**Kick-off: table tennis ball shooter kit**

An education brand that sells robot sets to schools wants a new model for pupils aged 10 to 12. It is a hand-held table tennis ball shooter, which they bolt together, program and fire. The brand has it made under contract: 10,000 kits a year.

**Use**
- It holds two standard balls (40 mm, 2.7 g) and fires them one at a time.
- Fired level from 1 m up, a ball lands at least 0.5 m ahead. No ball leaves faster than 5 m/s, so nobody needs goggles.
- It can be aimed 25 degrees up or down.
- It is held in two hands, and stands by itself on a level table.
- Pushing a ball in takes 6 N at most.

**Strength**
- 40 N fore and aft between the two hands.
- 8 N fore or aft where the balls go in, without a permanent set.

**Size and mass**
- 370 x 220 x 270 mm at most when built, to fit the classroom lockers, and 750 g with cells.

**Building**
- Pupils use hand tools only, without solder or glue. Each kit is built and taken apart about 20 times.
- It must bolt to the brand's existing sets, which use M3 screws on a 10 mm grid.

**Electrics**
- 6 V from AA cells, which schools already stock. One switch cuts all power, and cells put in backwards do no harm.
- Pupils load programs over USB. The electronics will also run the brand's larger models, so allow at least 10 actuator outputs and 3 inputs.

**Cost**
- 30 US dollars ex works, without cells and balls. Tooling is capped at 25,000 dollars.
- Processes and suppliers are open.

---

**How fast is fast enough**

A ball falls 1 m in 0.45 s, so landing 0.5 m ahead takes 1.1 m/s. The ceiling is 5 m/s. That is a gentle throw, and it decides the striker.

Two flywheels would do it, but they run at speed beside children's fingers and need their own motor drives. A hobby servo is cheap, needs no driver, and can work the feed as well. A stiff arm on one is too slow, though: 300 degrees/s at a 66 mm radius is only 0.35 m/s. So the servo has to load a spring slowly and let the spring throw.

The simplest spring is the paddle itself: 61 x 44 mm of clear polycarbonate, 0.5 mm thick. It sweeps the ball along a wall into a muzzle formed by a 10 mm post and an upright strip. The ball has to roll up between them. The paddle bends behind it and flicks it out.

At 45 MPa the paddle's root (44 x 0.5² / 6 = 1.83 mm³) passes 82 N mm. With the ball about 30 mm out from the root, that is a push of 3 N and at most about 0.1 N m at the horn. The servo gives 0.18 N m steadily and 0.54 at stall. I sweep at 60 degrees/s, because a much faster paddle nips the ball against the wall.

The paddle's lower edge runs 12.4 mm above the deck, 2.4 over the muzzle's post. Its bolts can let it droop 1.6, which leaves 0.8. A 1.5 mm backing strip clamps the root and carries the cross post that stops a fed ball.

Aiming upward would let the ball roll back, so the paddle first sweeps to 48 degrees and holds the ball lightly in the muzzle. The trigger then takes it on to 165.

**Letting down one ball**

The magazine is a chute at 59 degrees. At 30 degrees it would run into the controller behind it. The rails stand 46.8 mm apart, 3.4 clear of a centred ball on each side.

A second servo turns an escapement. A tongue stands under the lowest ball, and two posts dip in front of the next one as the tongue swings away. The two balls press on the tongue with under 0.05 N, 34 mm from the axis, which is nothing. Shutting between balls is the harder moment. I estimate 0.135 N m, against 0.18 steady, still to be tested. The gate opens 75 degrees: the freed ball passes from 70, and the next stays behind the posts' tips. The freed ball then steps down over posts of 20, 15 and 10 mm onto the deck.

At the top, a cross post 36.9 mm above the floor keeps the balls in. A ball must lift it 3.1 mm. Its arm is a strip of 1 mm laminate with one nut at its root, so it springs. The ball meets the post 27 mm from the arm, so the arm bends 0.115 rad over 27 mm: 0.115 / 27 x 0.5 mm x 24 GPa = 51 MPa, and up to 81 across a hole. The push should be about 1 N at a friction of 0.1, and 2.4 at 0.4.

**Plates without moulds**

There are eleven plate outlines. Moulding them at perhaps 4,000 dollars a mould would cost 44,000, well over the tooling cap. I use 1.6 mm FR4 circuit-board laminate, and 1 mm for the magazine's top arm, drilled, masked and routed. It needs no moulds, it insulates, and it comes from the same trade as the controller. In return, every shape must be flat.

Holes are 3.2 mm on the 10 mm grid, and six of the outlines have an extra row on each middle line. Corners are joined by steel brackets stamped from strip and nickel plated. The narrow ones are tapped M3, so pupils hold fewer nuts. Hexagon posts, spacers, screws and nuts are bought. The paddle and its backing are cut on steel-rule dies.

**Two hands and one splice**

The deck is two plates of 78.5 x 118.5 mm in line. Paired strips join them at each side, but only one bolt a side enters the front plate, so the splice would hinge open under a pull between the grips. Two rails on edge therefore run under the deck as keels, from grip to grip.

The hands act about 31 mm below the keels' axis: 40 x 31 = 1,240 N mm. Through the holes, the two keels have 125 mm³, which gives 10 MPa, and direct pull adds 1. The fore grip's plates see 8 MPa. Brackets of 2 mm steel hang both grips from the deck.

The chute is the harder case. It stands on two bent brackets, and 8 N square to its top edge acts 155 mm from the nearer screws in the deck: 4 x 155 = 620 N mm each. An 8 x 2 mm section less a 3 mm hole has 3.33 mm³, so it sees 186 MPa. The soft steel of the other brackets may yield at 140, so these are S355, with 47 percent in hand. The chute's floor sees about 79 MPa, and the two plates under its foot about 140, which the laminate stands: its flexural strength is about 340.

A nose hangs 10 mm below the deck and two wings lie on its edges. None of them takes part in the throw.

**Power and leads**

Four AA cells sit in an open holder on a rear shelf, with the controller on 35 mm posts above. The cells slide in from behind without removing it. Two transistors back to back feed the servos' rail; the power switch turns them on, and they block a pack reversed as a whole. A resettable fuse follows. The board has twelve servo ports and four inputs.

One button board on the pistol grip is the trigger, and one on the fore grip loads. No lead crosses a moving joint. The striker's lead passes under the paddle, the loading button's is threaded over the keels, and the trigger's loops out behind the controller.

**Building order**

Deck and shelf come first, then the grips, feet and keels as one unit, the battery holder, and the chute with its gate servo. Wall, nose and wings follow, then the striker and the gate. Controller, plugs and cells go in next, and the keeper posts and balls last. It takes a screwdriver, a nut driver, a 5.5 mm spanner for the nuts close beside the grips, and a 2 mm hex key for the holder's two countersunk screws.

**Against the brief**

One change named below, the slick facing of the muzzle, isn't in the model that follows yet; its trial holds up the release.

- Two balls, one at a time: the layout does it; feeding is to be tested.
- Range and speed: missed. I expect 1.4 to 2.0 m/s, or 0.6 m and more, but it depends on friction: a grippy ball could fall below 1.1 m/s and miss the target, and a slippery one may pass 3. Against the first, the muzzle's strip needs a slick facing. Which material keeps a grippy ball fast enough, and what the top speed then is, have to be found by trial.
- Aim of 25 degrees up or down: to be tested. Loading must be done on the table or tipped down.
- Stands on a level table: met. The centre of mass is perhaps 110 mm up, and on the grips alone, 23 mm across, it would tip at about 6 degrees. A nudge could then drop it off the table onto a child, so a nylon spacer 20 mm long sticks out from each side of each grip's end. On these feet it stands 63 mm wide: atan (31.6 / 110) = 16 degrees.
- Ball push of 6 N: to be tested. With a top arm of 1.6 mm it would come to nearly 6 at a friction of 0.2, and would miss the target at the 0.22 to 0.4 that the expected speed assumes. So the arm is 1 mm laminate: at (1 / 1.6)³ = 0.24 of the stiffness, some 10 N at 0.4 becomes 2.4.
- 40 N between the hands: met, at 11 MPa in the keels, against about 240 for the laminate in tension.
- 8 N at the chute's top: met, at 186 MPa against 355. Brackets of 1.5 mm would see 330, and strip rolled 0.06 mm thin would use up that margin. Ordinary strip can be that thin, so these are 2 mm.
- Size: met. It is 300 x 192 x 245 mm, about 333 long over the trigger's lead, and about 194 wide with the striker at the end of its sweep.
- Mass: not shown yet. I estimate 620 to 720 g, but 30 g under the 750 is too little to trust to an estimate, and alkaline cells weigh about 23 g each where the model counts 18. The pieces' masses have to be summed, and a built kit weighed, before release.
- Hand tools, M3 and grid: met. Twenty builds: to be tested on the tapped brackets.
- 6 V, USB, outputs and inputs: met. Switch-off and reversed cells: provided for in the circuit, to be tested on the first boards. But if just one cell were reversed, the other three could drive current through it, and it might leak or burst. So two ribs in the holder stand 0.6 mm proud of each plus contact, 6.3 apart: a cell's nub passes between them, and a flat end stops short.
- Cost and tooling: not costed. Laminate plates, one servo type and bought hardware serve it, but both limits stay open until the parts, the packing and the dies for brackets and sheet have been priced.

Two weak spots remain. From 45 to 79 degrees of opening, the gate's tongue stands in the paddle's sweep, so the program moves the paddle only while the gate is shut. And there is no ball sensor: a ball that fails to leave must be lifted out before the next is loaded. If a pupil forgets, two balls meet in front of the paddle. Whether the brand wants a sensor on one of the two free inputs against that is still to be asked.

design.py (build123d, millimetres) builds the pieces and their assembly, and ends with product, the parts list, where each made piece names the folder of its shop programs. Its other words: bodies: what moves as one, the first standing still; joins: how the copies of a body hold; joints: a tree, each at 0 in the pose drawn; after: joints that move first; loose: taken away before the rest moves; flexible: thin and springy; followers: pushed along until they touch; cables: drawn only; order: each copy with the way it comes from, and how far; show: about six seconds of the product at work; limbs: a latch, tab or flap that bends as part of its piece; yearly: how many are made in a year; spec: the ratings, loads, sizes and flows of such a product; turn: leaves its place by turning; drives: what moves each axis; tools: tool points with their payload. Part 1 of 2:

FILE: design.py
"""Table tennis ball shooter from a bolted school robot kit: a deck on two grips, a magazine chute, a gate servo and a striker servo."""

import math
from collections import defaultdict

from build123d import *


# ---------------------------------------------------------------- the kit's system
PITCH = 10  # hole grid; plates have an extra row on each middle line
STEP = PITCH / 2
HOLE = 3.2  # for M3
PLATE = 1.6  # circuit-board laminate
BORDER = 8.5  # a plate is so much longer and wider than its field of holes
CORNER = 2
DECK_GRID, SHELF_GRID, FLOOR_GRID = (8, 12), (6, 8), (12, 4)  # holes along, across
LONG_GRID, RAMP_GRID, SHORT_GRID, STRIP_GRID, RAIL_GRID = (8, 2), (6, 2), (4, 2), (4, 1), (10, 2)
RAIL_CORNER = 4

SHEET, BEND_R = 1.2, 1  # brackets: strip thickness, inner radius
NARROW, WIDE, LEG_CORNER = 6.5, 18.5, 1  # their widths, and the radius at a leg's end
GRIP_SHEET, GRIP_WIDTH = 2, 12.5  # the grips' brackets bear 40 N between the hands
WIDE_SHEET, WIDE_BEND_R = 1, 0.5
RAMP_SHEET, RAMP_BEND_R, RAMP_WIDTH = 2, 3, 8  # in S355 the pair carries 15 N at the chute's top without a set
SHORT_LEG, LONG_LEG, RAMP_LEG, WIDE_FOOT = 20, 25.5, 21, 19  # from the outer corner
SHORT_HOLES = [SHEET + STEP * k for k in (1, 2, 3)]
LONG_HOLES = [SHEET + 11 + STEP * k for k in range(3)]
RAMP_HOLES = [7 + STEP * k for k in range(3)]
WIDE_HOLES = [STEP, STEP + PITCH]  # in the foot, which lies on a horn
SLOPE = 59  # of the chute, set by the ramp brackets

M3, M3_PITCH = 3, 0.5
HEAD_D, HEAD_H, HEAD_RIM = 6.3, 1.9, 0.6  # JIS B1111 binding head
LOW_HEAD_D, LOW_HEAD_H = 6, 0.8  # ultra-low head, where the ball rolls over it
NUT_AF, NUT_H = 5.5, 2.4  # ISO 4032
CSK_D, CSK_H = 6.72, 1.86  # ISO 10642
POST_AF, POST_STUD, POST_TAP = 5, 5, 5.5
POST_LENGTHS = (7, 10, 15, 20, 30, 35, 40)
FOOT_D, FOOT_L = 10, 20  # round spacers that stick out beside the grips' ends, a little lower than the plates
BALL_D, BALL_WALL = 40, 0.5  # ITTF table tennis ball

# ---------------------------------------------------------------- shaped plates
NOSE_CORE, NOSE_RIM = [(-69.5, 0), (-63, 14), (-2.5, 28.5), (0.5, 25.5)], 10  # the outline runs this far outside the core
NOSE_HOLES = [(x, y) for x in (0, -60) for y in (-15, 15)]
NOSE_HUB_X, NOSE_HUB_D = -30, 12.5
NOSE_SLOTS = [(90, 14, 5.5), (270, 14, 5.5), *[(angle, 12.5, 4.5) for angle in (30, 150, 210, 330)]]  # angle, radius, length

WING_TAB = [(-15, -6.5), (-15, 4.5), (15.5, 4.5), (15.5, -6.5)]
WING_TAIL = [(34, -6.5), (39.5, -20), (18, -37.5)]
WING_NOTCH = [(3, -33), (3, -35.5), (8, -40)]
WING_HEAD = [(-39.5, -21.5), (-29, -8.5), (-23, -13.5)]
WING_RADII = (55, 50, 40)  # tail, belly, hollow of the head
WING_TAB_CORNER, WING_TIP = 2.5, 1

GRIP_ANGLE, GRIP_LENGTH = 46, 80  # the slanted rows; from the top hole to the end of the upper row
GRIP_ROWS = (8, 7, 6)  # holes in the upper, middle and lower row, from the butt
GRIP_COLUMN = 4  # holes down the upright front edge

# The paddle is a leaf spring of plain sheet. It rolls the ball up between the muzzle's post and strip, bends to 45 MPa at 0.06 N m, and flicks it out:
# at about 1.6 m/s with a friction of 0.22 to 0.4, and at 3.5 m/s with less than 0.2.
PADDLE_L, PADDLE_H, PADDLE_T, PADDLE_CORNER = 61, 44, 0.5, 1.5
PADDLE_EDGE, PADDLE_TOP, PADDLE_HOLES = 4.7, 8, 4
BACKING_T = 1.5  # a clear strip behind the paddle's root, over its whole height; it also carries the cross post

# ---------------------------------------------------------------- standard-size hobby servo; z from the underside of its ears, the lead leaves at +x
SERVO_L, SERVO_W, SERVO_UP, SERVO_DOWN, SERVO_CORNER = 40.4, 20, 11, 25.5, 1.5
SERVO_OFFSET = 10  # output axis from the middle of the case
EAR_SPAN, EAR_T, EAR_PITCH, EAR_HOLE, EAR_CORNER = 56, 2.5, (50, 10), 4.2, 3
EAR_RIB = 1.2
SLEEVE_D, SLEEVE_BORE = 4.15, 3.1  # a brass sleeve centres each ear hole on its stud, and takes the nut's force off the plastic
SERVO_SEAMS, SEAM = (-21.5, -1.5), 0.25
COLLAR_D, COLLAR_H = 13, 1
CASE_SCREWS, CASE_SCREW_D, CASE_SCREW_L, CASE_HEAD_D, CASE_HEAD_H = (35.5, 15.5), 2, 26, 3.5, 1.4
CASE_THREAD = (CASE_SCREW_D, 0.4)
GROMMET = (2, 6, 3.5)  # out, across, high
SPLINE_D, SPLINE_ROOT, SPLINE_TEETH, SPLINE_TOP, SPLINE_L = 5.9, 5.4, 25, 15, 3  # 25T servo spline
OUTPUT_L, OUTPUT_TAP = 10, 8.5

HORN_HUB_D, HORN_HUB_DOWN, HORN_SEAT, HORN_WEB, HORN_PLAY, DRAFT = 9.6, 2.8, 1.3, 2, 0.04, 1  # z from the top of the spline
HORN_RADIUS, HORN_ROUND = PITCH, 0.5  # circle of the screw holes; inside corners
DISC_D, DISC_TOP, DISC_RIM_H, DISC_RIM, DISC_WELL_D, DISC_HOLES = 30, 3.6, 3.4, 0.9, 7.2, 6
CROSS_ARM, CROSS_STUB = (29, 12), (17, 9)  # length, width
STUB_SLOT, STUB_SLOT_RADIUS = (1.2, 5), 6.7

# ---------------------------------------------------------------- electrics
PIN_PITCH, PIN, PIN_OUT, PIN_TAIL, PIN_HOLE = 2.54, 0.64, 6, 3, 1  # 0.1 inch pin headers
PIN_GRIP = PIN - 0.03  # a bar's or a plug's hold on a pin
HEADER_BACK = 1.5  # angled header: from its row of holes to its bar
PLUG_L = 14  # three-pole servo plug
WIRE_D = 1.3

CONTROLLER_L, CONTROLLER_W = 59, 78.5
CONTROLLER_EDGE_Y = 35  # rows of kit holes along both short edges
PORT_X, PORT_BLOCKS, PORTS_A_BLOCK, INPUT_BLOCK = -15, (-18, -6, 6, 18), 4, 1
USB_AT, USB_BODY, USB_MOUTH_Z = (13.5, -5.5), (16, 12, 11), 6  # USB 2.0 type B socket
USB_PINS = [(x, y) for x in (-6.8, -4.8) for y in (-1.25, 1.25)]
USB_FLAP, USB_DIMPLES = 2.5, [(-6.8, 6), (-4, 8.5), (-4, 4)]  # the shield's back folds over its top; x and z of the tabs in its sides
USB_LEGS, USB_LEG_HOLE = [(-2.1, y) for y in (-6, 6)], 2.3
POWER_AT, POWER_BODY, POWER_STEM = (11, -24), 8.5, ((4.5, 3), (3, 3.5))  # stem: side and height of its two steps
POWER_PINS = [(x, y) for x in (-2.5, 0, 2.5) for y in (-2.7, 2.7)]
INLET_AT, INLET_BODY, INLET_WALL, INLET_PITCH, INLET_PLUG_TOP = (19.5, -24), (4.9, 7.4, 7), 0.6, 2.5, 13  # Molex 5267 and 5264
INLET_PINS = [(0, side * INLET_PITCH / 2) for side in (-1, 1)]
INLET_GROOVE = (1.6, 0.6)  # down each end of the plug: wide, deep
KEY_W, KEY_BODY_H, KEY_D, KEY_H = 6, 3.5, 3, 7  # the controller's two tactile switches
RESET_AT = (11.5, -16.3)  # sunk between the USB socket and the power switch, where no finger presses it by chance
START_AT = (19, 23)  # in the open, with nothing as high within 15 mm
LAMP_AT, LAMP_PINS, LAMP_HOLE = (20, -16), [(x * PIN_PITCH / 2, 0) for x in (-1, 1)], 0.9  # red 5 mm power lamp

BUTTON_GRID, BUTTON_CORNER = (9, 5), 3.5  # holes at half pitch along one long edge and both ends
TACT_AT, TACT_W, TACT_BODY_H, TACT_COVER, TACT_D, TACT_H = (-1, 3), 12, 3.1, 0.4, 6.8, 7.5
TACT_PINS, TACT_HOLE = [(x, y) for x in (-2.5, 2.5) for y in (-6.25, 6.25)], 1.3
BUTTON_HEADER_AT = (11.5, 0.5)
CAPACITOR_AT, CAPACITOR_PINS, CAPACITOR_HOLE = (-9.5, 1.5), [(0, -1.25), (0, 1.25)], 0.8

CELL_D, CELL_L, CELL_PIP = 14.3, 50.3, (5.1, 1.2)  # IEC R6
CELL_PITCH, CELL_BAY, CELLS = 15.3, 14.6, 4
HOLDER_L, HOLDER_W, HOLDER_H, HOLDER_WALL, HOLDER_FLOOR = 57, 63.5, 14, 1.2, 2
FINGER_L, FINGER_OVER = 6, 2.8
SLIT_XS, SLIT_W, SLIT_DEPTH = (-16.5, -6.5, 6.5, 16.5), 0.8, 10  # they part the side walls into springy panels
LINK_WINDOW, END_SLOT = (4, 1.5), (2.5, 7)  # in the front wall: wide, high
GUARD_GAP, GUARD_W = 6.3, 1.5  # two ribs before each plus contact: a cell's nub passes between them, a flat end does not
HOLDER_HOLES = [(-13.5, y) for y in (-25, 25)]
CONTACT_T, CONTACT_W, CONTACT_PIP, SPRING_WIRE, SPRING_PRESS = 0.4, 8, 0.6, 0.6, 0.3
CELL_Z = HOLDER_FLOOR + CELL_D / 2
CELL_ROWS = [((k - (CELLS - 1) / 2) * CELL_PITCH, 1 if k % 2 else -1) for k in range(CELLS)]  # y, and the way that plus points
CELL_PLUS_X = HOLDER_L / 2 - HOLDER_WALL - CONTACT_T - CONTACT_PIP

# ---------------------------------------------------------------- layout: x from the deck's front row of holes, z from its top
DECK_XS = (35, 115)
EDGE_Y, REAR_X = 55, 150  # the deck's outer and last rows
JOINER_X, JOINER_BOLTS = 75, (70, 80, 90)
SHELF_X, SHELF_BOLT_Y = 175, 35
HOLDER_X, CONTROLLER_X, CONTROLLER_LIFT = 183.5, 190, 35
FORE_X, GRIP_GAP, BUTTON_LIFT = 60, 20, 7
NOSE_DROP, WING_X = 10, 25
WALL_X, WALL_BRACKETS, MUZZLE_X, MUZZLE_GAP = 25, (0, 50), -10, 7
GUIDE_POSTS = {10: [(0, -5), (80, 0)], 15: [(90, 0)], 20: [(100, 0)], 30: [(70, -25), (90, -25)], 35: [(80, 25)]}  # length: places
STRIKER_X, STRIKER_Y, STRIKER_LIFT, CROSS_POST = 25, 40, 35, 35
STRIKE_COCKED, STRIKE_END, STRIKE_SPEED = -6, 165, 60  # degrees, and degrees a second: swept much faster, the paddle nips the ball against the wall
STRIKE_HOLD = 48  # degrees: the paddle waits here with the ball held lightly against the muzzle's post and the wall, so that it cannot roll back
RAMP_ROW_X = 100  # the deck's row under the first hole of the ramp brackets

# the chute: s up the slope from the floor's first row of holes, n up from the floor
FLOOR_Y, RAMP_S, RAMP_BOLTS = 15, -5, (0, 20)  # the floor's outer rows; the middle of the ramp plates; where they are bolted on
RAIL_S, TOP_S, FAR_BRACKET_S = 65, 110, 50  # the rails' middle; their top brackets; the far rail's lower one
KEEPER_S, KEEPER_POST = 80, 40
CATCH_T, CATCH_ROOT, CATCH_ANGLE = 1, -12, 8  # the top keeper's arm is of thinner laminate, and bends from the edge of its nut; its post then rises 3.5 over the chute's middle
GATE_S, GATE_LIFT, GATE_POST = 35, 10, 40
GATE_OPEN = 75  # degrees: the freed ball passes from 70, and the waiting one stays behind the tips of the gate's posts, so they do not wedge it in shutting
GATE_CLEAR = 85  # degrees: the open gate's tongue has swung out of the paddle's sweep again
RAIL_BRACKETS = {-1: (GATE_S - STEP, GATE_S + STEP, TOP_S), 1: (FAR_BRACKET_S, TOP_S)}  # near and far

UP, DOWN = (Align.CENTER, Align.CENTER, Align.MIN), (Align.CENTER, Align.CENTER, Align.MAX)


def cos(degrees):
    return math.cos(math.radians(degrees))


def sin(degrees):
    return math.sin(math.radians(degrees))


def row(count, pitch=PITCH):
    """Places of a row of holes about its middle."""
    return [(k - (count - 1) / 2) * pitch for k in range(count)]


# ================================================================ laminate plates, underside on z = 0
def kit_plate(grid, corner=CORNER, middle_rows=True, thickness=PLATE):
    xs, ys = (sorted({*row(count), *[0] * middle_rows}) for count in grid)
    with BuildPart() as plate:
        with BuildSketch():
            RectangleRounded(2 * xs[-1] + BORDER, 2 * ys[-1] + BORDER, corner)
            with Locations([(x, y) for x in xs for y in ys]):
                Circle(HOLE / 2, mode=Mode.SUBTRACT)
        extrude(amount=thickness)
    return plate.part


def make_deck_plate():
    return kit_plate(DECK_GRID)


def make_shelf():
    return kit_plate(SHELF_GRID)


def make_chute_floor():
    return kit_plate(FLOOR_GRID)


def make_long_plate():
    return kit_plate(LONG_GRID)


def make_ramp_plate():
    return kit_plate(RAMP_GRID)


def make_short_plate():
    return kit_plate(SHORT_GRID)


def make_strip():
    return kit_plate(STRIP_GRID, middle_rows=False)


def make_catch_arm():
    return kit_plate(STRIP_GRID, middle_rows=False, thickness=CATCH_T)


def make_rail():
    return kit_plate(RAIL_GRID, RAIL_CORNER, middle_rows=False)


def make_nose():
    with BuildPart() as nose:
        with BuildSketch():
            Polygon(*[(x, -y) for x, y in NOSE_CORE], *NOSE_CORE[:0:-1], align=None)
            offset(amount=NOSE_RIM)
            with Locations(NOSE_HOLES):
                Circle(HOLE / 2, mode=Mode.SUBTRACT)
            with Locations((NOSE_HUB_X, 0)):
                Circle(NOSE_HUB_D / 2, mode=Mode.SUBTRACT)
                for angle, radius, length in NOSE_SLOTS:
                    with PolarLocations(radius, 1, angle):
                        SlotOverall(length, HOLE, mode=Mode.SUBTRACT)
        extrude(amount=PLATE)
    return nose.part


def make_wing():
    tail, belly, hollow = WING_RADII
    with BuildPart() as wing:
        with BuildSketch() as outline:
            with BuildLine():
                Polyline(*WING_HEAD[1:], *WING_TAB, *WING_TAIL[:2])
                RadiusArc(*WING_TAIL[1:], tail)
                Polyline(WING_TAIL[-1], *WING_NOTCH)
                RadiusArc(WING_NOTCH[-1], WING_HEAD[0], belly)
                RadiusArc(*WING_HEAD[:2], -hollow)
            make_face()
            fillet([v for v in outline.vertices() if (round(v.X, 1), round(v.Y, 1)) not in WING_TAB], WING_TIP)
            fillet([v for v in outline.vertices() if (round(v.X, 1), round(v.Y, 1)) in WING_TAB], WING_TAB_CORNER)
            with GridLocations(PITCH, 0, 2, 1):
                Circle(HOLE / 2, mode=Mode.SUBTRACT)
        extrude(amount=PLATE, dir=(0, 0, 1))
    return wing.part


def grip_hole(line, count):
    """A hole of the grip plate's slanted field: its line from the upper one, its count from the butt. The origin is the top hole."""
    along, down = GRIP_LENGTH - count * PITCH, line * PITCH
    return along * cos(GRIP_ANGLE) - down * sin(GRIP_ANGLE), -along * sin(GRIP_ANGLE) - down * cos(GRIP_ANGLE)


def make_grip_plate():
    column = [(0, -k * PITCH) for k in range(GRIP_COLUMN)]
    with BuildPart() as grip:
        with BuildSketch() as outline:
            Polygon((0, 0), (0, -2 * PITCH / cos(GRIP_ANGLE)), grip_hole(2, 0), grip_hole(0, 0), align=None)
            offset(amount=BORDER / 2)
            with Locations(column[-1]):  # the front edge ends in a lobe
                RectangleRounded(BORDER, BORDER, CORNER)
            fillet(outline.vertices().sort_by_distance((0, column[-1][1] - BORDER / 2))[0], CORNER / 2)
            with Locations(column + [grip_hole(line, k) for line, count in enumerate(GRIP_ROWS) for k in range(count)]):
                Circle(HOLE / 2, mode=Mode.SUBTRACT)
        extrude(amount=PLATE, dir=(0, 0, 1))
    return grip.part


# ================================================================ clear sheet: the first hole on the z axis, the others below it along -y
PADDLE_HOLE_PLACES = [(0, -k * PITCH) for k in range(PADDLE_HOLES)]


def clear_sheet(length, thickness):
    with BuildPart() as sheet:
        with BuildSketch():
            with Locations((-PADDLE_EDGE, PADDLE_TOP)):
                RectangleRounded(length, PADDLE_H, PADDLE_CORNER, align=(Align.MIN, Align.MAX))
            with Locations(PADDLE_HOLE_PLACES):
                Circle(HOLE / 2, mode=Mode.SUBTRACT)
        extrude(amount=thickness)
    return sheet.part


PADDLE_SHEET = dict(length=PADDLE_L, thickness=PADDLE_T)
BACKING_SHEET = dict(length=2 * PADDLE_EDGE, thickness=BACKING_T)


def make_paddle():
    return clear_sheet(**PADDLE_SHEET)


def make_backing():
    return clear_sheet(**BACKING_SHEET)


# ================================================================ stamped brackets: the outer corner on the y axis, the foot along +x
def leg_plane(bend):
    return Plane(origin=(0, 0, 0), x_dir=(-cos(bend), 0, sin(bend)), z_dir=(sin(bend), 0, cos(bend)))


def bracket(width, foot, leg, bend, foot_holes, leg_holes, hole, lines=(0,), sheet=SHEET, radius=BEND_R):
    """A strip whose leg is bent up from the flat by so many degrees."""
    tangent = (radius + sheet) * sin(bend / 2) / cos(bend / 2)
    with BuildPart() as part:
        for plane, length, holes in ((Plane.XY, foot, foot_holes), (leg_plane(bend), leg, leg_holes)):
            with BuildSketch(plane) as flange:
                with Locations((tangent, 0)):
                    Rectangle(length - tangent, width, align=(Align.MIN, Align.CENTER))
                fillet(flange.vertices().group_by(Axis.X)[-1], LEG_CORNER)
                with Locations([(x, y) for x in holes for y in lines]):
                    Circle(hole / 2, mode=Mode.SUBTRACT)
            extrude(amount=sheet)
        with BuildSketch(Plane.YZ.offset(tangent)):
            Rectangle(width, sheet, align=(Align.CENTER, Align.MIN))
        revolve(axis=Axis((tangent, 0, radius + sheet), (0, 1, 0)), revolution_arc=bend)
    return part.part


ANGLE_BRACKET = dict(width=NARROW, foot=SHORT_LEG, leg=LONG_LEG, bend=90, foot_holes=SHORT_HOLES, leg_holes=LONG_HOLES, hole=M3)  # tapped
RAMP_BRACKET = dict(width=RAMP_WIDTH, foot=RAMP_LEG, leg=RAMP_LEG, bend=SLOPE, foot_holes=RAMP_HOLES, leg_holes=RAMP_HOLES, hole=M3,  # tapped
                    sheet=RAMP_SHEET, radius=RAMP_BEND_R)
WIDE_BRACKET = dict(width=WIDE, foot=WIDE_FOOT, leg=SHORT_LEG, bend=90, foot_holes=WIDE_HOLES, leg_holes=SHORT_HOLES[::2], hole=HOLE, lines=row(3, STEP),
                    sheet=WIDE_SHEET, radius=WIDE_BEND_R)
GRIP_BRACKET = dict(width=GRIP_WIDTH, foot=SHORT_LEG + 1, leg=LONG_LEG + 1, bend=90, foot_holes=[GRIP_SHEET + STEP * k for k in (1, 3)], leg_holes=LONG_HOLES[::2],
                    hole=HOLE, sheet=GRIP_SHEET)


def make_angle_bracket():
    return bracket(**ANGLE_BRACKET)


def make_ramp_bracket():
    return bracket(**RAMP_BRACKET)


def make_wide_bracket():
    return bracket(**WIDE_BRACKET)


def make_grip_bracket():
    return bracket(**GRIP_BRACKET)


# ================================================================ bought: the horns that come with the servos, origin on the top of the spline
def spline(play=0):
    """Section of the 25T servo spline."""
    radii = [(SPLINE_D + play) / 2, (SPLINE_ROOT + play) / 2] * SPLINE_TEETH
    with BuildSketch(mode=Mode.PRIVATE) as section:
        Polygon(*[(r * cos(k * 180 / SPLINE_TEETH), r * sin(k * 180 / SPLINE_TEETH)) for k, r in enumerate(radii)], align=None)
    return section.sketch


def make_disc_horn():
    lean, web = sin(DRAFT), DISC_TOP - HORN_WEB
    rim, hub, well, skirt = DISC_D / 2, HORN_HUB_D / 2, DISC_WELL_D / 2, DISC_TOP - DISC_RIM_H
    with BuildPart() as horn:
        with BuildSketch(Plane.XZ) as section:
            Polygon((HOLE / 2, -HORN_HUB_DOWN), (hub - lean * (web + HORN_HUB_DOWN), -HORN_HUB_DOWN), (hub, web), (rim - DISC_RIM - lean * (web - skirt), web),
                    (rim - DISC_RIM, skirt), (rim, skirt), (rim - lean * DISC_RIM_H, DISC_TOP), (well, DISC_TOP),
                    (well - lean * (DISC_TOP - HORN_SEAT), HORN_SEAT), (HOLE / 2, HORN_SEAT), align=None)
            fillet(section.vertices().filter_by_position(Axis.Y, web - 0.01, web + 0.01), HORN_ROUND)
            fillet(section.vertices().sort_by_distance((well, HORN_SEAT))[0], (DISC_WELL_D - HEAD_D) / 3)
        revolve(axis=Axis.Z)
        extrude(spline(HORN_PLAY), HORN_HUB_DOWN, dir=(0, 0, -1), mode=Mode.SUBTRACT)
        with PolarLocations(HORN_RADIUS, DISC_HOLES):
            Hole(HOLE / 2)
    return horn.part


def make_cross_horn():
    under = HORN_SEAT - HORN_WEB
    with BuildPart() as horn:
        with BuildSketch(Plane.XY.offset(under)) as arms:
            Rectangle(*CROSS_ARM, rotation=90)
            Rectangle(*CROSS_STUB)
            fillet(arms.vertices(), HORN_ROUND)
            with PolarLocations(STUB_SLOT_RADIUS, 2):
                Rectangle(*STUB_SLOT, mode=Mode.SUBTRACT)
        extrude(amount=HORN_WEB)
        with BuildSketch(Plane.XY.offset(under)):
            Circle(HORN_HUB_D / 2)
        extrude(amount=-(HORN_HUB_DOWN + under), taper=DRAFT)
        fillet(horn.edges().filter_by(GeomType.CIRCLE).filter_by_position(Axis.Z, under - 0.01, under + 0.01).sort_by(SortBy.RADIUS)[-1], HORN_ROUND)
        extrude(spline(HORN_PLAY), HORN_HUB_DOWN, dir=(0, 0, -1), mode=Mode.SUBTRACT)
        with GridLocations(0, HORN_RADIUS, 1, 3):
            Hole(HOLE / 2)
    return horn.part


# ================================================================ circuit boards, bare
PORTS = [(PORT_X, block + y) for block in PORT_BLOCKS for y in row(PORTS_A_BLOCK, PIN_PITCH)]
CONTROLLER_HOLES = [(x, side * CONTROLLER_EDGE_Y) for x in row(11, STEP) for side in (-1, 1)] + [(5 * STEP, side * (CONTROLLER_EDGE_Y - STEP)) for side in (-1, 1)]
BUTTON_XS, BUTTON_YS = (row(count, STEP) for count in BUTTON_GRID)
BUTTON_HOLES = [(x, y) for x in BUTTON_XS for y in BUTTON_YS if y == BUTTON_YS[0] or abs(x) == BUTTON_XS[-1]]


def moved(points, to):
    return [(to[0] + x, to[1] + y) for x, y in points]


def make_controller():
    pins = [(x + dx, y) for x, y in PORTS for dx in row(3, PIN_PITCH)] + moved(USB_PINS, USB_AT) + moved(POWER_PINS, POWER_AT) + moved(INLET_PINS, INLET_AT)
    with BuildPart() as board:
        with BuildSketch():
            RectangleRounded(CONTROLLER_L, CONTROLLER_W, CORNER)
            for places, d in ((CONTROLLER_HOLES, HOLE), (pins, PIN_HOLE), (moved(USB_LEGS, USB_AT), USB_LEG_HOLE), (moved(LAMP_PINS, LAMP_AT), LAMP_HOLE)):
                with Locations(places):
                    Circle(d / 2, mode=Mode.SUBTRACT)
        extrude(amount=PLATE)
    return board.part


def make_button_board():
    header = moved([(x, 0) for x in row(3, PIN_PITCH)], BUTTON_HEADER_AT)
    with BuildPart() as board:
        with BuildSketch():
            RectangleRounded(2 * BUTTON_XS[-1] + BORDER, 2 * BUTTON_YS[-1] + BORDER, BUTTON_CORNER)
            for places, d in ((BUTTON_HOLES, HOLE), (header, PIN_HOLE), (moved(TACT_PINS, TACT_AT), TACT_HOLE), (moved(CAPACITOR_PINS, CAPACITOR_AT), CAPACITOR_HOLE)):
                with Locations(places):
                    Circle(d / 2, mode=Mode.SUBTRACT)
        extrude(amount=PLATE)
    return board.part


# ================================================================ bought: fasteners
def cross_screw(d, length, head_d, head_h):
    """A round-headed screw with a cross recess; the head bears on z = 0."""
    r, tip, rim, crown = d / 2, 0.12 * d, head_h * HEAD_RIM / HEAD_H, 0.25 * head_d
    with BuildPart() as screw:
        with BuildSketch(Plane.XZ):
            with BuildLine():
                Polyline((crown, head_h), (0, head_h), (0, -length), (r - tip, -length), (r, tip - length), (r, 0), (head_d / 2, 0), (head_d / 2, rim))
                RadiusArc((head_d / 2, rim), (crown, head_h), -head_d / 2)
            make_face()
        revolve(axis=Axis.Z)
        for plane in (Plane.XZ, Plane.YZ):
            with BuildSketch(plane):
                Polygon((-0.2 * d, 0.2 * head_h), (0.2 * d, 0.2 * head_h), (0.6 * d, head_h), (-0.6 * d, head_h), align=None)
            extrude(amount=0.12 * d, both=True, mode=Mode.SUBTRACT)
    return screw.part


def make_screw_m3x6():
    return cross_screw(M3, 6, HEAD_D, HEAD_H)


def make_screw_m3x8():
    return cross_screw(M3, 8, HEAD_D, HEAD_H)


def make_screw_m3x10():
    return cross_screw(M3, 10, HEAD_D, HEAD_H)


def make_screw_m3x25():
    return cross_screw(M3, 25, HEAD_D, HEAD_H)


def make_low_head_screw():
    return cross_screw(M3, 6, LOW_HEAD_D, LOW_HEAD_H)


def make_countersunk_screw():
    with BuildPart() as screw:
        Cone(M3 / 2, CSK_D / 2, CSK_H, align=DOWN)
        Cylinder(M3 / 2, 8, align=DOWN)
        with BuildSketch():
            RegularPolygon(1, 6, major_radius=False)
        extrude(amount=-1.1, mode=Mode.SUBTRACT)
    return screw.part


def hexagon(across, height):
    """A hexagon bar with turned ends."""
    with BuildPart() as bar:
        Cylinder(0.59 * across, height, align=UP)
        chamfer(bar.edges().filter_by(GeomType.CIRCLE), 0.08 * across)
        with BuildSketch():
            RegularPolygon(across / 2, 6, major_radius=False)
        extrude(amount=height, mode=Mode.INTERSECT)
    return bar.part


def make_nut():
    with BuildPart() as nut:
        add(hexagon(NUT_AF, NUT_H))
        Hole(M3 / 2)
    return nut.part


def make_post(length):
    """Male-female standoff: its shoulder on z = 0, the stud down."""
    with BuildPart() as post:
        add(hexagon(POST_AF, length))
        with Locations((0, 0, length)):
            Hole(M3 / 2, POST_TAP)
        Cylinder(M3 / 2, POST_STUD, align=DOWN)
        chamfer(post.edges().group_by(Axis.Z)[0], 0.6 * M3_PITCH)
    return post.part


def make_foot():
    with BuildPart() as foot:
        Cylinder(FOOT_D / 2, FOOT_L, align=UP)
        Hole(HOLE / 2)
    return foot.part


def make_ball():
    with BuildPart() as ball:
        Sphere(BALL_D / 2)
        Sphere(BALL_D / 2 - BALL_WALL, mode=Mode.SUBTRACT)
    return ball.part


# ================================================================ bought: servo
EAR_HOLES = [(x - SERVO_OFFSET, y) for x in row(2, EAR_PITCH[0]) for y in row(2, EAR_PITCH[1])]
CASE_SCREW_PLACES = [(x - SERVO_OFFSET, y, CASE_HEAD_H - SERVO_DOWN) for x in row(2, CASE_SCREWS[0]) for y in row(2, CASE_SCREWS[1])]
SERVO_END, LEAD_Z = SERVO_L / 2 - SERVO_OFFSET, SERVO_SEAMS[0]


def make_servo_case():
    middle, well = (-SERVO_OFFSET, 0), SERVO_W - CASE_SCREWS[1]
    with BuildPart() as case:
        with BuildSketch(Plane.XY.offset(-SERVO_DOWN)), Locations(middle):
            RectangleRounded(SERVO_L, SERVO_W, SERVO_CORNER)
        extrude(amount=SERVO_DOWN + SERVO_UP)
        levels = case.edges().group_by(Axis.Z)
        fillet(levels[0] + levels[-1], SERVO_CORNER / 2)
        for z in SERVO_SEAMS:  # between floor, body and gear cap
            with BuildSketch(Plane.XY.offset(z)), Locations(middle):
                Rectangle(EAR_SPAN, EAR_SPAN)
                RectangleRounded(SERVO_L - 2 * SEAM, SERVO_W - 2 * SEAM, SERVO_CORNER, mode=Mode.SUBTRACT)
            extrude(amount=SEAM, mode=Mode.SUBTRACT)
        with BuildSketch():
            with Locations(middle):
                RectangleRounded(EAR_SPAN, SERVO_W - 2 * SEAM, EAR_CORNER)
            with Locations(EAR_HOLES):
                Circle(EAR_HOLE / 2, mode=Mode.SUBTRACT)
        extrude(amount=EAR_T)
        with BuildSketch(Plane.XZ), Locations((-SERVO_OFFSET, EAR_T)):  # ribs on the ears
            Trapezoid(EAR_SPAN - 2 * EAR_RIB, EAR_T, 20, align=(Align.CENTER, Align.MIN))
        extrude(amount=EAR_RIB / 2, both=True)
        with Locations((0, 0, SERVO_UP)):
            Cylinder(COLLAR_D / 2, COLLAR_H, align=UP)
        with Locations((-2 * SERVO_OFFSET - 2, 0, SERVO_UP)):  # recess for the label
            Box(PITCH, COLLAR_D, SEAM, align=DOWN, mode=Mode.SUBTRACT)
        with Locations((0, 0, SERVO_UP + COLLAR_H)):
            Hole(SPLINE_D / 2 + 0.03, OUTPUT_L - SPLINE_L)
        with Locations((SERVO_END, 0, LEAD_Z)):
            Box(2 * GROMMET[0], *GROMMET[1:])
        with Locations(CASE_SCREW_PLACES):
            Box(well + 1, well + 1, CASE_HEAD_H, align=DOWN, mode=Mode.SUBTRACT)
            Cylinder(CASE_SCREW_D / 2, CASE_SCREW_L, align=UP, mode=Mode.SUBTRACT)
    return case.part


def make_servo_output():
    with BuildPart() as output:
        extrude(spline(), SPLINE_L, dir=(0, 0, -1))
        with Locations((0, 0, -SPLINE_L)):
            Cylinder(SPLINE_D / 2, OUTPUT_L - SPLINE_L, align=DOWN)
        Hole(M3 / 2, OUTPUT_TAP)
    return output.part


def make_servo_case_screw():
    return cross_screw(CASE_SCREW_D, CASE_SCREW_L, CASE_HEAD_D, CASE_HEAD_H)


def make_ear_sleeve():
    with BuildPart() as sleeve:
        Cylinder(SLEEVE_D / 2, EAR_T, align=UP)
        Hole(SLEEVE_BORE / 2)
    return sleeve.part


# ================================================================ bought: supply
def make_holder_tray():
    inner = HOLDER_L - 2 * HOLDER_WALL
    with BuildPart() as tray:
        with BuildSketch():
            RectangleRounded(HOLDER_L, HOLDER_W, HOLDER_WALL)
        extrude(amount=HOLDER_H)
        with Locations((0, 0, HOLDER_FLOOR)):
            Box(inner, HOLDER_W - 2 * HOLDER_WALL, HOLDER_H, align=UP, mode=Mode.SUBTRACT)
            with GridLocations(0, CELL_PITCH, 1, CELLS - 1):  # ribs between the cells
                Box(inner - PITCH, CELL_PITCH - CELL_BAY, CELL_D / 2, align=UP)
        with Locations([(plus * CELL_PLUS_X, y + side, HOLDER_FLOOR) for y, plus in CELL_ROWS for side in row(2, GUARD_GAP + GUARD_W)]):
            Box(2 * CONTACT_PIP, GUARD_W, CELL_Z + CELL_PIP[0] / 2 - HOLDER_FLOOR, align=UP)  # keeps a reversed cell off the plus contact
        with BuildSketch(Plane.YZ):  # fingers that snap over the cells
            Rectangle(HOLDER_W, CELL_Z + FINGER_OVER, align=(Align.CENTER, Align.MIN))
            with Locations([(y, CELL_Z) for y, _ in CELL_ROWS]):
                Circle(CELL_BAY / 2, mode=Mode.SUBTRACT)
        extrude(amount=FINGER_L / 2, both=True)
        with Locations([(x, y, HOLDER_FLOOR) for x, y in HOLDER_HOLES]):
            CounterSinkHole(HOLE / 2, CSK_D / 2, counter_sink_angle=90)
        with Locations([(HOLDER_L / 2, y, CELL_Z) for y, _ in CELL_ROWS[::CELLS - 1]]):  # for the two lead rivets
            Cylinder(WIRE_D, 2 * HOLDER_WALL, rotation=(0, 90, 0), mode=Mode.SUBTRACT)
        with Locations([(x, y, HOLDER_H) for x in SLIT_XS for y in row(2, HOLDER_W)]):
            Box(SLIT_W, 2 * HOLDER_WALL, SLIT_DEPTH, align=DOWN, mode=Mode.SUBTRACT)
        with Locations([(-HOLDER_L / 2, y, CELL_Z) for y in row(2, 2 * CELL_PITCH)]):  # the links show through
            Box(2 * HOLDER_WALL, *LINK_WINDOW, mode=Mode.SUBTRACT)
        with Locations((-HOLDER_L / 2, 0, HOLDER_H)):
            Box(2 * HOLDER_WALL, *END_SLOT, align=DOWN, mode=Mode.SUBTRACT)
    return tray.part


def make_holder_contacts():
    wall = HOLDER_L / 2 - HOLDER_WALL
    seat = wall - CONTACT_T / 2
    fitted = seat + CELL_PLUS_X - CELL_L - SPRING_WIRE / 2 + SPRING_PRESS
    with BuildPart() as spring:
        with BuildLine():
            coil = Helix(pitch=fitted / 3, height=fitted, radius=0.4 * CONTACT_W, cone_angle=-20)
        with BuildSketch(Plane(coil @ 0, z_dir=coil % 0)):
            Circle(SPRING_WIRE / 2)
        sweep(path=coil, is_frenet=True)
    with BuildPart() as contacts:
        with Locations((-seat, -CELL_PITCH, CELL_Z), (-seat, CELL_PITCH, CELL_Z), (seat, 0, CELL_Z)):  # links put the cells in series
            Box(CONTACT_T, CELL_PITCH + CONTACT_W, CONTACT_W)
        with Locations([(seat, y, CELL_Z) for y, _ in CELL_ROWS[::CELLS - 1]]):
            Box(CONTACT_T, CONTACT_W, CONTACT_W)
            Cylinder(WIRE_D, HOLDER_WALL + CONTACT_T, rotation=(0, 90, 0), align=UP)
        with Locations([Location((way * CELL_PLUS_X, y, CELL_Z), (0, 90 * way, 0)) for y, way in CELL_ROWS]):
            Cylinder(CELL_PIP[0] / 2, CONTACT_PIP, align=UP)
        with Locations([Location((-way * seat, y, CELL_Z), (0, 90 * way, 0)) for y, way in CELL_ROWS]):
            add(spring.part)
    return contacts.part


def make_cell():
    with BuildPart() as cell:
        Cylinder(CELL_D / 2, CELL_L - CELL_PIP[1], align=UP)
        fillet(cell.edges().filter_by(GeomType.CIRCLE), 0.5)
        Cylinder(CELL_PIP[0] / 2, CELL_L, align=UP)
    return cell.part


# ================================================================ bought: switches, sockets and plugs; the board's top is z = 0
def make_port_pins():
    with BuildPart() as pins:
        with Locations((0, 0, -PIN_TAIL)), GridLocations(PIN_PITCH, PIN_PITCH, 3, PORTS_A_BLOCK):
            Box(PIN, PIN, PIN_TAIL + PIN_PITCH + PIN_OUT, align=UP)
    return pins.part


def make_port_bar():
    with BuildPart() as bar:
        with BuildSketch():
            Rectangle(3 * PIN_PITCH, PORTS_A_BLOCK * PIN_PITCH)
            with GridLocations(PIN_PITCH, PIN_PITCH, 3, PORTS_A_BLOCK):
                Rectangle(PIN_GRIP, PIN_GRIP, mode=Mode.SUBTRACT)
        extrude(amount=PIN_PITCH)
    return bar.part


def make_angled_pins():
    with BuildPart() as pins:
        with BuildLine(Plane.YZ) as path:
            FilletPolyline((0, -PIN_TAIL), (0, PIN_PITCH / 2), (HEADER_BACK + PIN_PITCH + PIN_OUT, PIN_PITCH / 2), radius=PIN)
        with BuildSketch(Plane.XY.offset(-PIN_TAIL)), GridLocations(PIN_PITCH, 0, 3, 1):
            Rectangle(PIN, PIN)
        sweep(path=path.line)
    return pins.part


def make_angled_bar():
    with BuildPart() as bar:
        with BuildSketch(Plane.XZ.offset(-HEADER_BACK)), Locations((0, PIN_PITCH / 2)):
            Rectangle(3 * PIN_PITCH, PIN_PITCH)
            with GridLocations(PIN_PITCH, 0, 3, 1):
                Rectangle(PIN, PIN, mode=Mode.SUBTRACT)
        extrude(amount=-PIN_PITCH)
    return bar.part


def make_plug():
    """Three-pole servo plug, its mouth on z = 0."""
    with BuildPart() as plug:
        Box(3 * PIN_PITCH, PIN_PITCH - 0.04, PLUG_L, align=UP)
        chamfer(plug.edges().filter_by(Axis.Z).group_by(Axis.Y)[0], PIN)  # these two bevels key it
        with GridLocations(PIN_PITCH, 0, 3, 1):
            Box(PIN_GRIP, PIN_GRIP, PIN_OUT + 1, align=UP, mode=Mode.SUBTRACT)
    return plug.part


def make_tact_body():
    with BuildPart() as body:
        Box(TACT_W, TACT_W, TACT_BODY_H, align=UP)
        with GridLocations(0.7 * TACT_W, 0.7 * TACT_W, 2, 2):  # pegs that rivet the cover on
            Cylinder(0.07 * TACT_W, TACT_BODY_H + 2 * TACT_COVER, align=UP)
        Cylinder(TACT_D / 2, TACT_H, align=UP)
        with Locations((0, 0, TACT_H)):
            Hole(1, 1)
        with Locations([(x, y, -PIN_TAIL) for x, y in TACT_PINS]):
            Box(1, 0.6, PIN_TAIL + 1, align=UP)
    return body.part


def make_tact_cover():
    with BuildPart() as cover:
        with BuildSketch(Plane.XY.offset(TACT_BODY_H)):
            RectangleRounded(TACT_W - 0.3, TACT_W - 0.3, 0.5)
            Circle(TACT_D / 2 + 0.1, mode=Mode.SUBTRACT)
            with GridLocations(0.7 * TACT_W, 0.7 * TACT_W, 2, 2):
                Circle(0.07 * TACT_W, mode=Mode.SUBTRACT)
        extrude(amount=TACT_COVER)
    return cover.part


def make_key_body():
    with BuildPart() as body:
        Box(KEY_W, KEY_W, KEY_BODY_H, align=UP)
        with Locations((0, 0, KEY_BODY_H)):
            Hole(KEY_D / 2, 1)
            with GridLocations(0.7 * KEY_W, 0.7 * KEY_W, 2, 2):  # pegs that rivet the cover on
                Cylinder(0.07 * KEY_W, TACT_COVER, align=UP)
    return body.part


def make_key_stem():
    with BuildPart() as stem:
        with Locations((0, 0, KEY_H)):
            Cylinder(KEY_D / 2, KEY_H - KEY_BODY_H + 1, align=DOWN)
        chamfer(stem.edges().group_by(Axis.Z)[-1], 0.3)
    return stem.part


def make_power_switch_body():
    with BuildPart() as body:
        Box(POWER_BODY, POWER_BODY, POWER_BODY, align=UP)
        with Locations((0, 0, POWER_BODY)):
            Box(POWER_STEM[0][0], POWER_STEM[0][0], STEP, align=DOWN, mode=Mode.SUBTRACT)
        with Locations(POWER_PINS):
            Box(PIN, PIN, PIN_TAIL, align=DOWN)
    return body.part


def make_power_switch_stem():
    (wide, low), (narrow, high) = POWER_STEM
    with BuildPart() as stem:
        with Locations((0, 0, POWER_BODY - STEP)):
            Box(wide, wide, STEP + low, align=UP)
            Box(narrow, narrow, STEP + low + high, align=UP)
        chamfer(stem.edges().group_by(Axis.Z)[-1], 0.3)
    return stem.part


def make_usb_socket():
    length, width, height = USB_BODY
    with BuildPart() as socket:
        Box(*USB_BODY, align=UP)
        fillet(socket.edges().filter_by(Axis.X).group_by(Axis.Z)[-1], 0.5)
        with BuildSketch(Plane.YZ.offset(length / 2)) as mouth, Locations((0, USB_MOUTH_Z)):  # USB type B mouth
            Rectangle(8.45, 7.78)
            chamfer(mouth.vertices().group_by(Axis.Y)[-1], 1.4)
            Rectangle(5.6, 3.2, mode=Mode.SUBTRACT)
        extrude(amount=-8.9, mode=Mode.SUBTRACT)
        with Locations([(-length / 2, 0, z) for z in (0.45 * height, 0.8 * height)]):  # ribs in the shield's back
            Box(0.6, width / 2, 0.8)
        with Locations((USB_FLAP - length / 2, 0, height)):
            Box(SEAM, width, SEAM, align=DOWN, mode=Mode.SUBTRACT)
        with Locations([(x, y, z) for x, z in USB_DIMPLES for y in row(2, width)]):
            Box(1, 2 * SEAM, 2, mode=Mode.SUBTRACT)
        with Locations(USB_PINS):
            Box(PIN, PIN, PIN_TAIL, align=DOWN)
        with Locations(USB_LEGS):
            Box(2, 0.6, PIN_TAIL, align=DOWN)
    return socket.part


def inlet_room(tight=0):
    """Section of the battery plug: a rib on one side keys it."""
    with BuildSketch(mode=Mode.PRIVATE) as room:
        Rectangle(INLET_BODY[0] - 2 * INLET_WALL + tight, INLET_BODY[1] - 2 * INLET_WALL + tight)
        Rectangle(INLET_BODY[0] / 2, INLET_PITCH, align=(Align.MIN, Align.CENTER))
        with Locations(INLET_PINS):
            Rectangle(PIN, PIN, mode=Mode.SUBTRACT)
    return room.sketch


def make_battery_socket():
    with BuildPart() as socket:
        Box(*INLET_BODY, align=UP)
        extrude(Pos(Z=PLATE) * inlet_room(), INLET_BODY[2], mode=Mode.SUBTRACT)
        with Locations(INLET_PINS):
            Box(PIN, PIN, PIN_TAIL, align=DOWN)
    return socket.part


def make_battery_plug():
    with BuildPart() as plug:
        extrude(Pos(Z=PLATE) * inlet_room(tight=0.04), INLET_BODY[2] - PLATE)
        with Locations((0, 0, INLET_BODY[2])):
            Box(*INLET_BODY[:2], INLET_PLUG_TOP - INLET_BODY[2], align=UP)
            with GridLocations(0, INLET_BODY[1] - INLET_GROOVE[1], 1, 2):
                Box(*INLET_GROOVE, INLET_PLUG_TOP, align=UP, mode=Mode.SUBTRACT)
    return plug.part


# ================================================================ frames
X, Y, Z = Vector(1, 0, 0), Vector(0, 1, 0), Vector(0, 0, 1)
SIDES = (-1, 1)  # near, far


def at(frame, origin, z=Z, x=None):
    """A place in a frame, by its origin and the way its z and x axes point."""
    return frame * Plane(origin, x_dir=x if x is not None else Y if abs(z.X) > 0.5 else X, z_dir=z).location


def way(frame, direction=Z):
    return (frame * Pos(direction)).position - frame.position


def point(frame, *origin):
    return list((frame * Pos(*origin)).position)


# It stands on round feet beside the fore grip's lowest front hole and the pistol grip's butt, so the deck dips a little to the front.
FORE_TOP, GRIP_TOP = -PLATE - LONG_HOLES[0], -2 * PLATE - LONG_HOLES[0]  # top holes of the two grips
FORE_Z = FORE_TOP - row(LONG_GRID[0])[-1]
TOE = Vector(FORE_X - STEP, 0, 2 * FORE_Z - FORE_TOP)
HEEL = Vector(REAR_X + grip_hole(2, 0)[0], 0, GRIP_TOP + grip_hole(2, 0)[1])
DIP = math.degrees(math.atan2(TOE.Z - HEEL.Z, HEEL.X - TOE.X))
DECK = Pos(Z=FOOT_D / 2 - TOE.X * sin(DIP) - TOE.Z * cos(DIP)) * Rot(Y=-DIP)

RAMP_X = RAMP_ROW_X + RAMP_HOLES[0]
CHUTE = DECK * Pos(X=RAMP_X) * Rot(Y=-SLOPE) * Pos(RAMP_HOLES[0] - RAMP_S + row(RAMP_GRID[0])[-1], 0, RAMP_SHEET + 2 * PLATE)
RAIL_Y = FLOOR_Y + SHORT_HOLES[1] - SHEET  # outer faces of the rails
RAIL_LOW, RAIL_HIGH = (hole - SHEET - PLATE for hole in LONG_HOLES[::2])  # their two rows of holes
GATE_SERVO = at(CHUTE, (GATE_S, -RAIL_Y - SHEET - GATE_LIFT - EAR_T, RAIL_HIGH + EAR_PITCH[0] / 2 + SERVO_OFFSET), Y, Z)
STRIKER_SERVO = at(DECK, (STRIKER_X, STRIKER_Y, STRIKER_LIFT), Z, -X)
SHELF = DECK * Pos(Z=-PLATE)  # its top
HOLDER = SHELF * Pos(X=HOLDER_X)
CONTROLLER = SHELF * Pos(CONTROLLER_X, 0, CONTROLLER_LIFT + PLATE)  # its top

# ================================================================ building steps: each lays down copies, and says how they come in
PLACES = defaultdict(list)
JOINS = []


def copy(piece, place):
    PLACES[piece].append(place)
    return f"{piece}-{len(PLACES[piece])}"


def step(names, direction, travel=15):
    return {"put": names, "from": list(direction), "travel": travel}


def put(piece, *places, toward=Z, travel=15):
    """Copies that come in along their own z, unless told otherwise."""
    return [step([copy(piece, place) for place in places], way(places[0], toward), travel)]


def group(name, steps, direction, travel=30):
    """Built aside, then fitted as one."""
    return [{"group": name, "steps": steps}, step(["@" + name], direction, travel)]


def copies(steps):
    return [name for s in steps for name in (copies(s["steps"]) if "group" in s else s["put"]) if name[0] != "@"]


def screws(frame, points, out, length=6):
    return put(f"Screw M3x{length}", *[at(frame, p, out) for p in points])


def nuts(frame, points, out):
    return put("Nut", *[at(frame, p, out) for p in points])


def bolts(frame, points, out, grip):
    """Screws whose heads lie at the points, with nuts behind the grip."""
    return screws(frame, points, out, 6 if grip + NUT_H < 6 else 8) + nuts(frame, [Vector(p) - out * grip for p in points], -out)


def posts(frame, points, out, length, grip=PLATE):
    """Posts that stand on the points, with nuts on their studs."""
    return put(f"Post {length}", *[at(frame, p, out) for p in points]) + nuts(frame, [Vector(p) - out * grip for p in points], -out)


def soldered(board, place, *pieces):
    """One bought unit, soldered into a board."""
    names = [copy(piece, place) for piece in pieces]
    JOINS.append([names[0], board, "solder"])
    return [step(names, way(place))]


def servo(place, ears, toward):
    """Sleeves go on the posts' studs, and the servo's ear holes over them."""
    sleeves = put("Ear sleeve", *[at(place, (x, y, 0)) for x, y, _ in ears], toward=toward)
    names = [copy("Servo case", place), copy("Servo output", place * Pos(Z=SPLINE_TOP))]
    return sleeves + [step(names + [copy("Servo case screw", at(place, p, -Z)) for p in CASE_SCREW_PLACES], way(place, toward), 45)]


PLUG_ENDS = {}  # lead: where its wires leave a plug


def plug(name, place, header):
    PLUG_ENDS[name] = place * Pos(Z=PLUG_L)
    steps = put("Plug", place)
    JOINS.append([steps[0]["put"][0], header, "press"])  # the plug's sprung contacts grip the pins
    return steps


def button_unit(name, top):
    """A button board, its top face at that place, with its switch, header and plug."""
    board = put("Button board", top * Pos(Z=-PLATE))
    header = soldered(copies(board)[0], top * Pos(*BUTTON_HEADER_AT), "Angled pins", "Angled bar")
    switch = soldered(copies(board)[0], top * Pos(*TACT_AT), "Tact body", "Tact cover")
    mouth = at(top * Pos(*BUTTON_HEADER_AT), (0, HEADER_BACK + PIN_PITCH, PIN_PITCH / 2), Y)
    return group(name, board + header + switch + plug(name, mouth, copies(header)[0]), way(top))


def grip_side(side):
    """One side of both grips: a keel, and on each of its ends a bracket and a grip's plate with its foot."""
    out, ends = side * Y, ((FORE_X, -PLATE), (REAR_X, -2 * PLATE))  # the pistol grip hangs under the shelf
    fore, rear = (Vector(x, side * KEEL_FACE, under - LONG_HOLES[1]) for x, under in ends)
    return (put("Rail", at(DECK, (fore + rear) / 2, -out, rear - fore))
            + put("Grip bracket", *[at(DECK, (x, side * KEEL_FACE, under), -Z, out) for x, under in ends], toward=X)
            + put("Grip plate", GRIP * Pos(Z=-PLATE if side < 0 else -2 * GRIP_FACE), toward=-side * Z)
            + put("Long plate", at(DECK, (FORE_X, side * GRIP_GAP / 2, FORE_Z), out, Z))
            + bolts(DECK, [(x, side * GRIP_FACE, under - hole) for x, under in ends for hole in GRIP_BRACKET["leg_holes"]], out, 2 * PLATE + GRIP_SHEET)
            + put("Foot", *[at(DECK, spot + out * GRIP_FACE, out) for spot in (TOE, HEEL)])
            + put("Screw M3x25", *[at(DECK, spot + out * (GRIP_FACE + FOOT_L), out) for spot in (TOE, HEEL)], travel=30)
            + nuts(DECK, [spot + out * (GRIP_GAP / 2) for spot in (TOE, HEEL)], -out))


def grip_bolts(x, under):
    heads, nuts_below = bolts(DECK, [(x, side * (KEEL_FACE + hole), 0) for hole in GRIP_BRACKET["foot_holes"] for side in SIDES], Z, GRIP_SHEET - under)
    return [heads, {"put": nuts_below["put"], "path": [list(way(DECK, -Z) * 4.5), list(way(DECK, X) * 15)]}]  # the nuts slip in beside the plates


GRIP_FACE = GRIP_GAP / 2 + PLATE  # outer faces of the grips
KEEL_FACE = GRIP_GAP / 2 - GRIP_SHEET  # and of the keels, inside their brackets
BUTTON_FACE = GRIP_FACE + BUTTON_LIFT + PLATE

# 1. Deck and shelf
deck_steps = (
    put("Deck plate", at(DECK, (DECK_XS[1], 0, -PLATE)))
    + put("Strip", *[at(DECK, (JOINER_X, side * EDGE_Y, -PLATE), -Z) for side in SIDES])
    + put("Strip", *[at(DECK, (JOINER_X, side * EDGE_Y, -2 * PLATE), -Z) for side in SIDES])
    + put("Deck plate", at(DECK, (DECK_XS[0], 0, -PLATE)))
    + bolts(DECK, [(x, side * EDGE_Y, 0) for x in JOINER_BOLTS for side in SIDES], Z, 3 * PLATE)
    + put("Shelf", at(SHELF, (SHELF_X, 0, 0), -Z))
    + bolts(SHELF, [(REAR_X, side * SHELF_BOLT_Y, -PLATE) for side in SIDES], -Z, 2 * PLATE))

# 2. Pistol grip with the trigger, and fore grip with the loading button on its far side.
# Two rails on edge tie them together as keels, and carry the 40 N between the hands past the deck's splice at 10 MPa
GRIP = at(DECK, (REAR_X, -GRIP_FACE, GRIP_TOP), -Y)  # the near plate's outer face
GRIP_POSTS = [(*grip_hole(1, k), 0) for k in (2, 6)]
TRIGGER = GRIP * Pos(*grip_hole(1, 4), BUTTON_LIFT + PLATE) * Rot(Z=-GRIP_ANGLE)
FORE_ROWS = [FORE_Z + z for z in row(LONG_GRID[0])]  # from the bottom
FORE_POSTS = [(FORE_X, GRIP_FACE, FORE_ROWS[k]) for k in (1, 5)]
LOADER = at(DECK, (FORE_X + STEP, BUTTON_FACE, FORE_ROWS[3]), Y, Z)
near_side = (
    grip_side(-1) + put(f"Post {GRIP_GAP}", *[at(GRIP * Pos(Z=-PLATE), p, -Z) for p in GRIP_POSTS])
    + put(f"Post {BUTTON_LIFT}", *[at(GRIP * Pos(Z=BUTTON_LIFT), p, -Z) for p in GRIP_POSTS], toward=-Z)
    + button_unit("trigger", TRIGGER) + nuts(GRIP * Pos(Z=BUTTON_LIFT + PLATE), GRIP_POSTS, Z))
far_side = (
    grip_side(1) + posts(DECK, [(FORE_X, GRIP_GAP / 2, FORE_ROWS[2])], -Y, GRIP_GAP)
    + put(f"Post {BUTTON_LIFT}", *[at(DECK * Pos(Y=BUTTON_LIFT), p, -Y) for p in FORE_POSTS], toward=-Z)
    + screws(DECK * Pos(Y=-PLATE), FORE_POSTS, -Y)
    + button_unit("loading button", LOADER) + nuts(DECK * Pos(Y=BUTTON_LIFT + PLATE), FORE_POSTS, Y))
grip_steps = group("grips", (
    near_side + group("far side", far_side, way(DECK, Y))
    + screws(GRIP * Pos(Z=-2 * GRIP_FACE), GRIP_POSTS, -Z) + screws(DECK, [(FORE_X, -GRIP_FACE, FORE_ROWS[2])], -Y)), way(DECK, -Z)) \
    + grip_bolts(FORE_X, -PLATE) + grip_bolts(REAR_X, -2 * PLATE)

# 3. Battery holder and the controller's posts
CONTROLLER_POSTS = [(CONTROLLER_X, side * CONTROLLER_EDGE_Y, 0) for side in SIDES]
holder_steps = (
    [step([copy("Holder tray", HOLDER), copy("Holder contacts", HOLDER)], way(DECK), 25)]
    + put("Countersunk screw", *[at(HOLDER, (x, y, HOLDER_FLOOR)) for x, y in HOLDER_HOLES], travel=25)
    + nuts(HOLDER, [(x, y, -PLATE) for x, y in HOLDER_HOLES], -Z)
    + put(f"Post {CONTROLLER_LIFT}", *[at(SHELF * Pos(Z=CONTROLLER_LIFT), p, -Z) for p in CONTROLLER_POSTS], toward=-Z, travel=20)
    + screws(SHELF * Pos(Z=-PLATE), CONTROLLER_POSTS, -Z))


# 4. Chute, with the gate's servo on its near rail
def rail(side, top_screws=6):
    return (put("Rail", at(CHUTE, (RAIL_S, side * RAIL_Y, RAIL_LOW + STEP), -side * Y))
            + put("Angle bracket", *[at(CHUTE, (s, side * (RAIL_Y + SHEET), -PLATE - SHEET), Z, -side * Y) for s in RAIL_BRACKETS[side]], toward=-X, travel=25)
            + [one for s in RAIL_BRACKETS[side]
               for one in screws(CHUTE, [(s, side * (RAIL_Y - PLATE), n) for n in (RAIL_LOW, RAIL_HIGH)], -side * Y, top_screws if s == TOP_S else 6)])


GATE_EARS = [(x, y, EAR_T) for x, y in EAR_HOLES[:2]]
KEEPERS = [(TOP_S, RAIL_Y + SHEET, RAIL_LOW, CATCH_T), (KEEPER_S, RAIL_Y, RAIL_HIGH, PLATE)]  # the lowest hole of each keeper arm, and its thickness
ARM_REACH = 2 * row(STRIP_GRID[0])[-1]
near_rail = (  # the two posts under the servo's ear, spun onto the brackets' upper screws
    rail(-1) + put(f"Post {GATE_LIFT}", *[at(GATE_SERVO, p) for p in GATE_EARS], toward=-Z)
    + servo(GATE_SERVO, GATE_EARS, -Z) + nuts(GATE_SERVO * Pos(Z=-EAR_T), GATE_EARS, -Z))
KEEPER_ARMS = [at(CHUTE, (s, y, n + ARM_REACH / 2), Y, Z) for s, y, n, _ in KEEPERS]
keeper_arms = put("Catch arm", KEEPER_ARMS[0]) + put("Strip", KEEPER_ARMS[1])
far_rail = (  # the top arm has a nut on its lowest hole alone, so that it springs over its whole length; the next screw only keeps it from turning
    rail(1, top_screws=8) + keeper_arms + nuts(CHUTE, [(TOP_S, RAIL_Y + SHEET + CATCH_T, RAIL_LOW)], Y)
    + bolts(CHUTE, [(KEEPER_S, RAIL_Y - PLATE, RAIL_HIGH)], -Y, 2 * PLATE))
chute_steps = group("chute", (
    put("Chute floor", at(CHUTE, (row(FLOOR_GRID[0])[-1], 0, -PLATE)))
    + put("Ramp plate", *[at(CHUTE, (RAMP_S, side * PITCH, -PLATE), -Z) for side in SIDES])
    + bolts(CHUTE, [(s, side * FLOOR_Y, 0) for s in RAMP_BOLTS for side in SIDES], Z, 2 * PLATE)
    + put("Ramp bracket", *[at(DECK, (RAMP_X, side * FLOOR_Y, 0), Z, -X) for side in SIDES], toward=-Z)
    + screws(CHUTE, [(RAMP_S + s, side * FLOOR_Y, -PLATE) for s in row(RAMP_GRID[0])[:2] for side in SIDES], Z)
    + group("near rail", near_rail, way(CHUTE, -Y)) + group("far rail", far_rail, way(CHUTE, Y))
    + screws(CHUTE, [(s, side * FLOOR_Y, 0) for side in SIDES for s in RAIL_BRACKETS[side]], Z)), way(DECK)) \
    + screws(DECK, [(RAMP_X - hole, side * FLOOR_Y, -PLATE) for hole in RAMP_HOLES[::2] for side in SIDES], -Z)

# 5. Guide posts, wall with the muzzle's strip, nose and wings
WALL_Y, WALL_Z = -EDGE_Y + SHORT_HOLES[2], LONG_HOLES[2]  # the wall's outer face and middle row
MUZZLE_POSTS = [(MUZZLE_X, WALL_Y + PLATE, WALL_Z + z) for z in row(2)]
NOSE_POSTS = [(x, y, 0) for x, y in NOSE_HOLES[:2]]
NOSE = DECK * Pos(Z=-PLATE - NOSE_DROP)  # its top
muzzle = (put("Strip", at(DECK, (MUZZLE_X, WALL_Y + PLATE + MUZZLE_GAP, WALL_Z), Y, Z))
          + put("Low head screw", *[at(DECK * Pos(Y=MUZZLE_GAP + PLATE), p, Y) for p in MUZZLE_POSTS]))
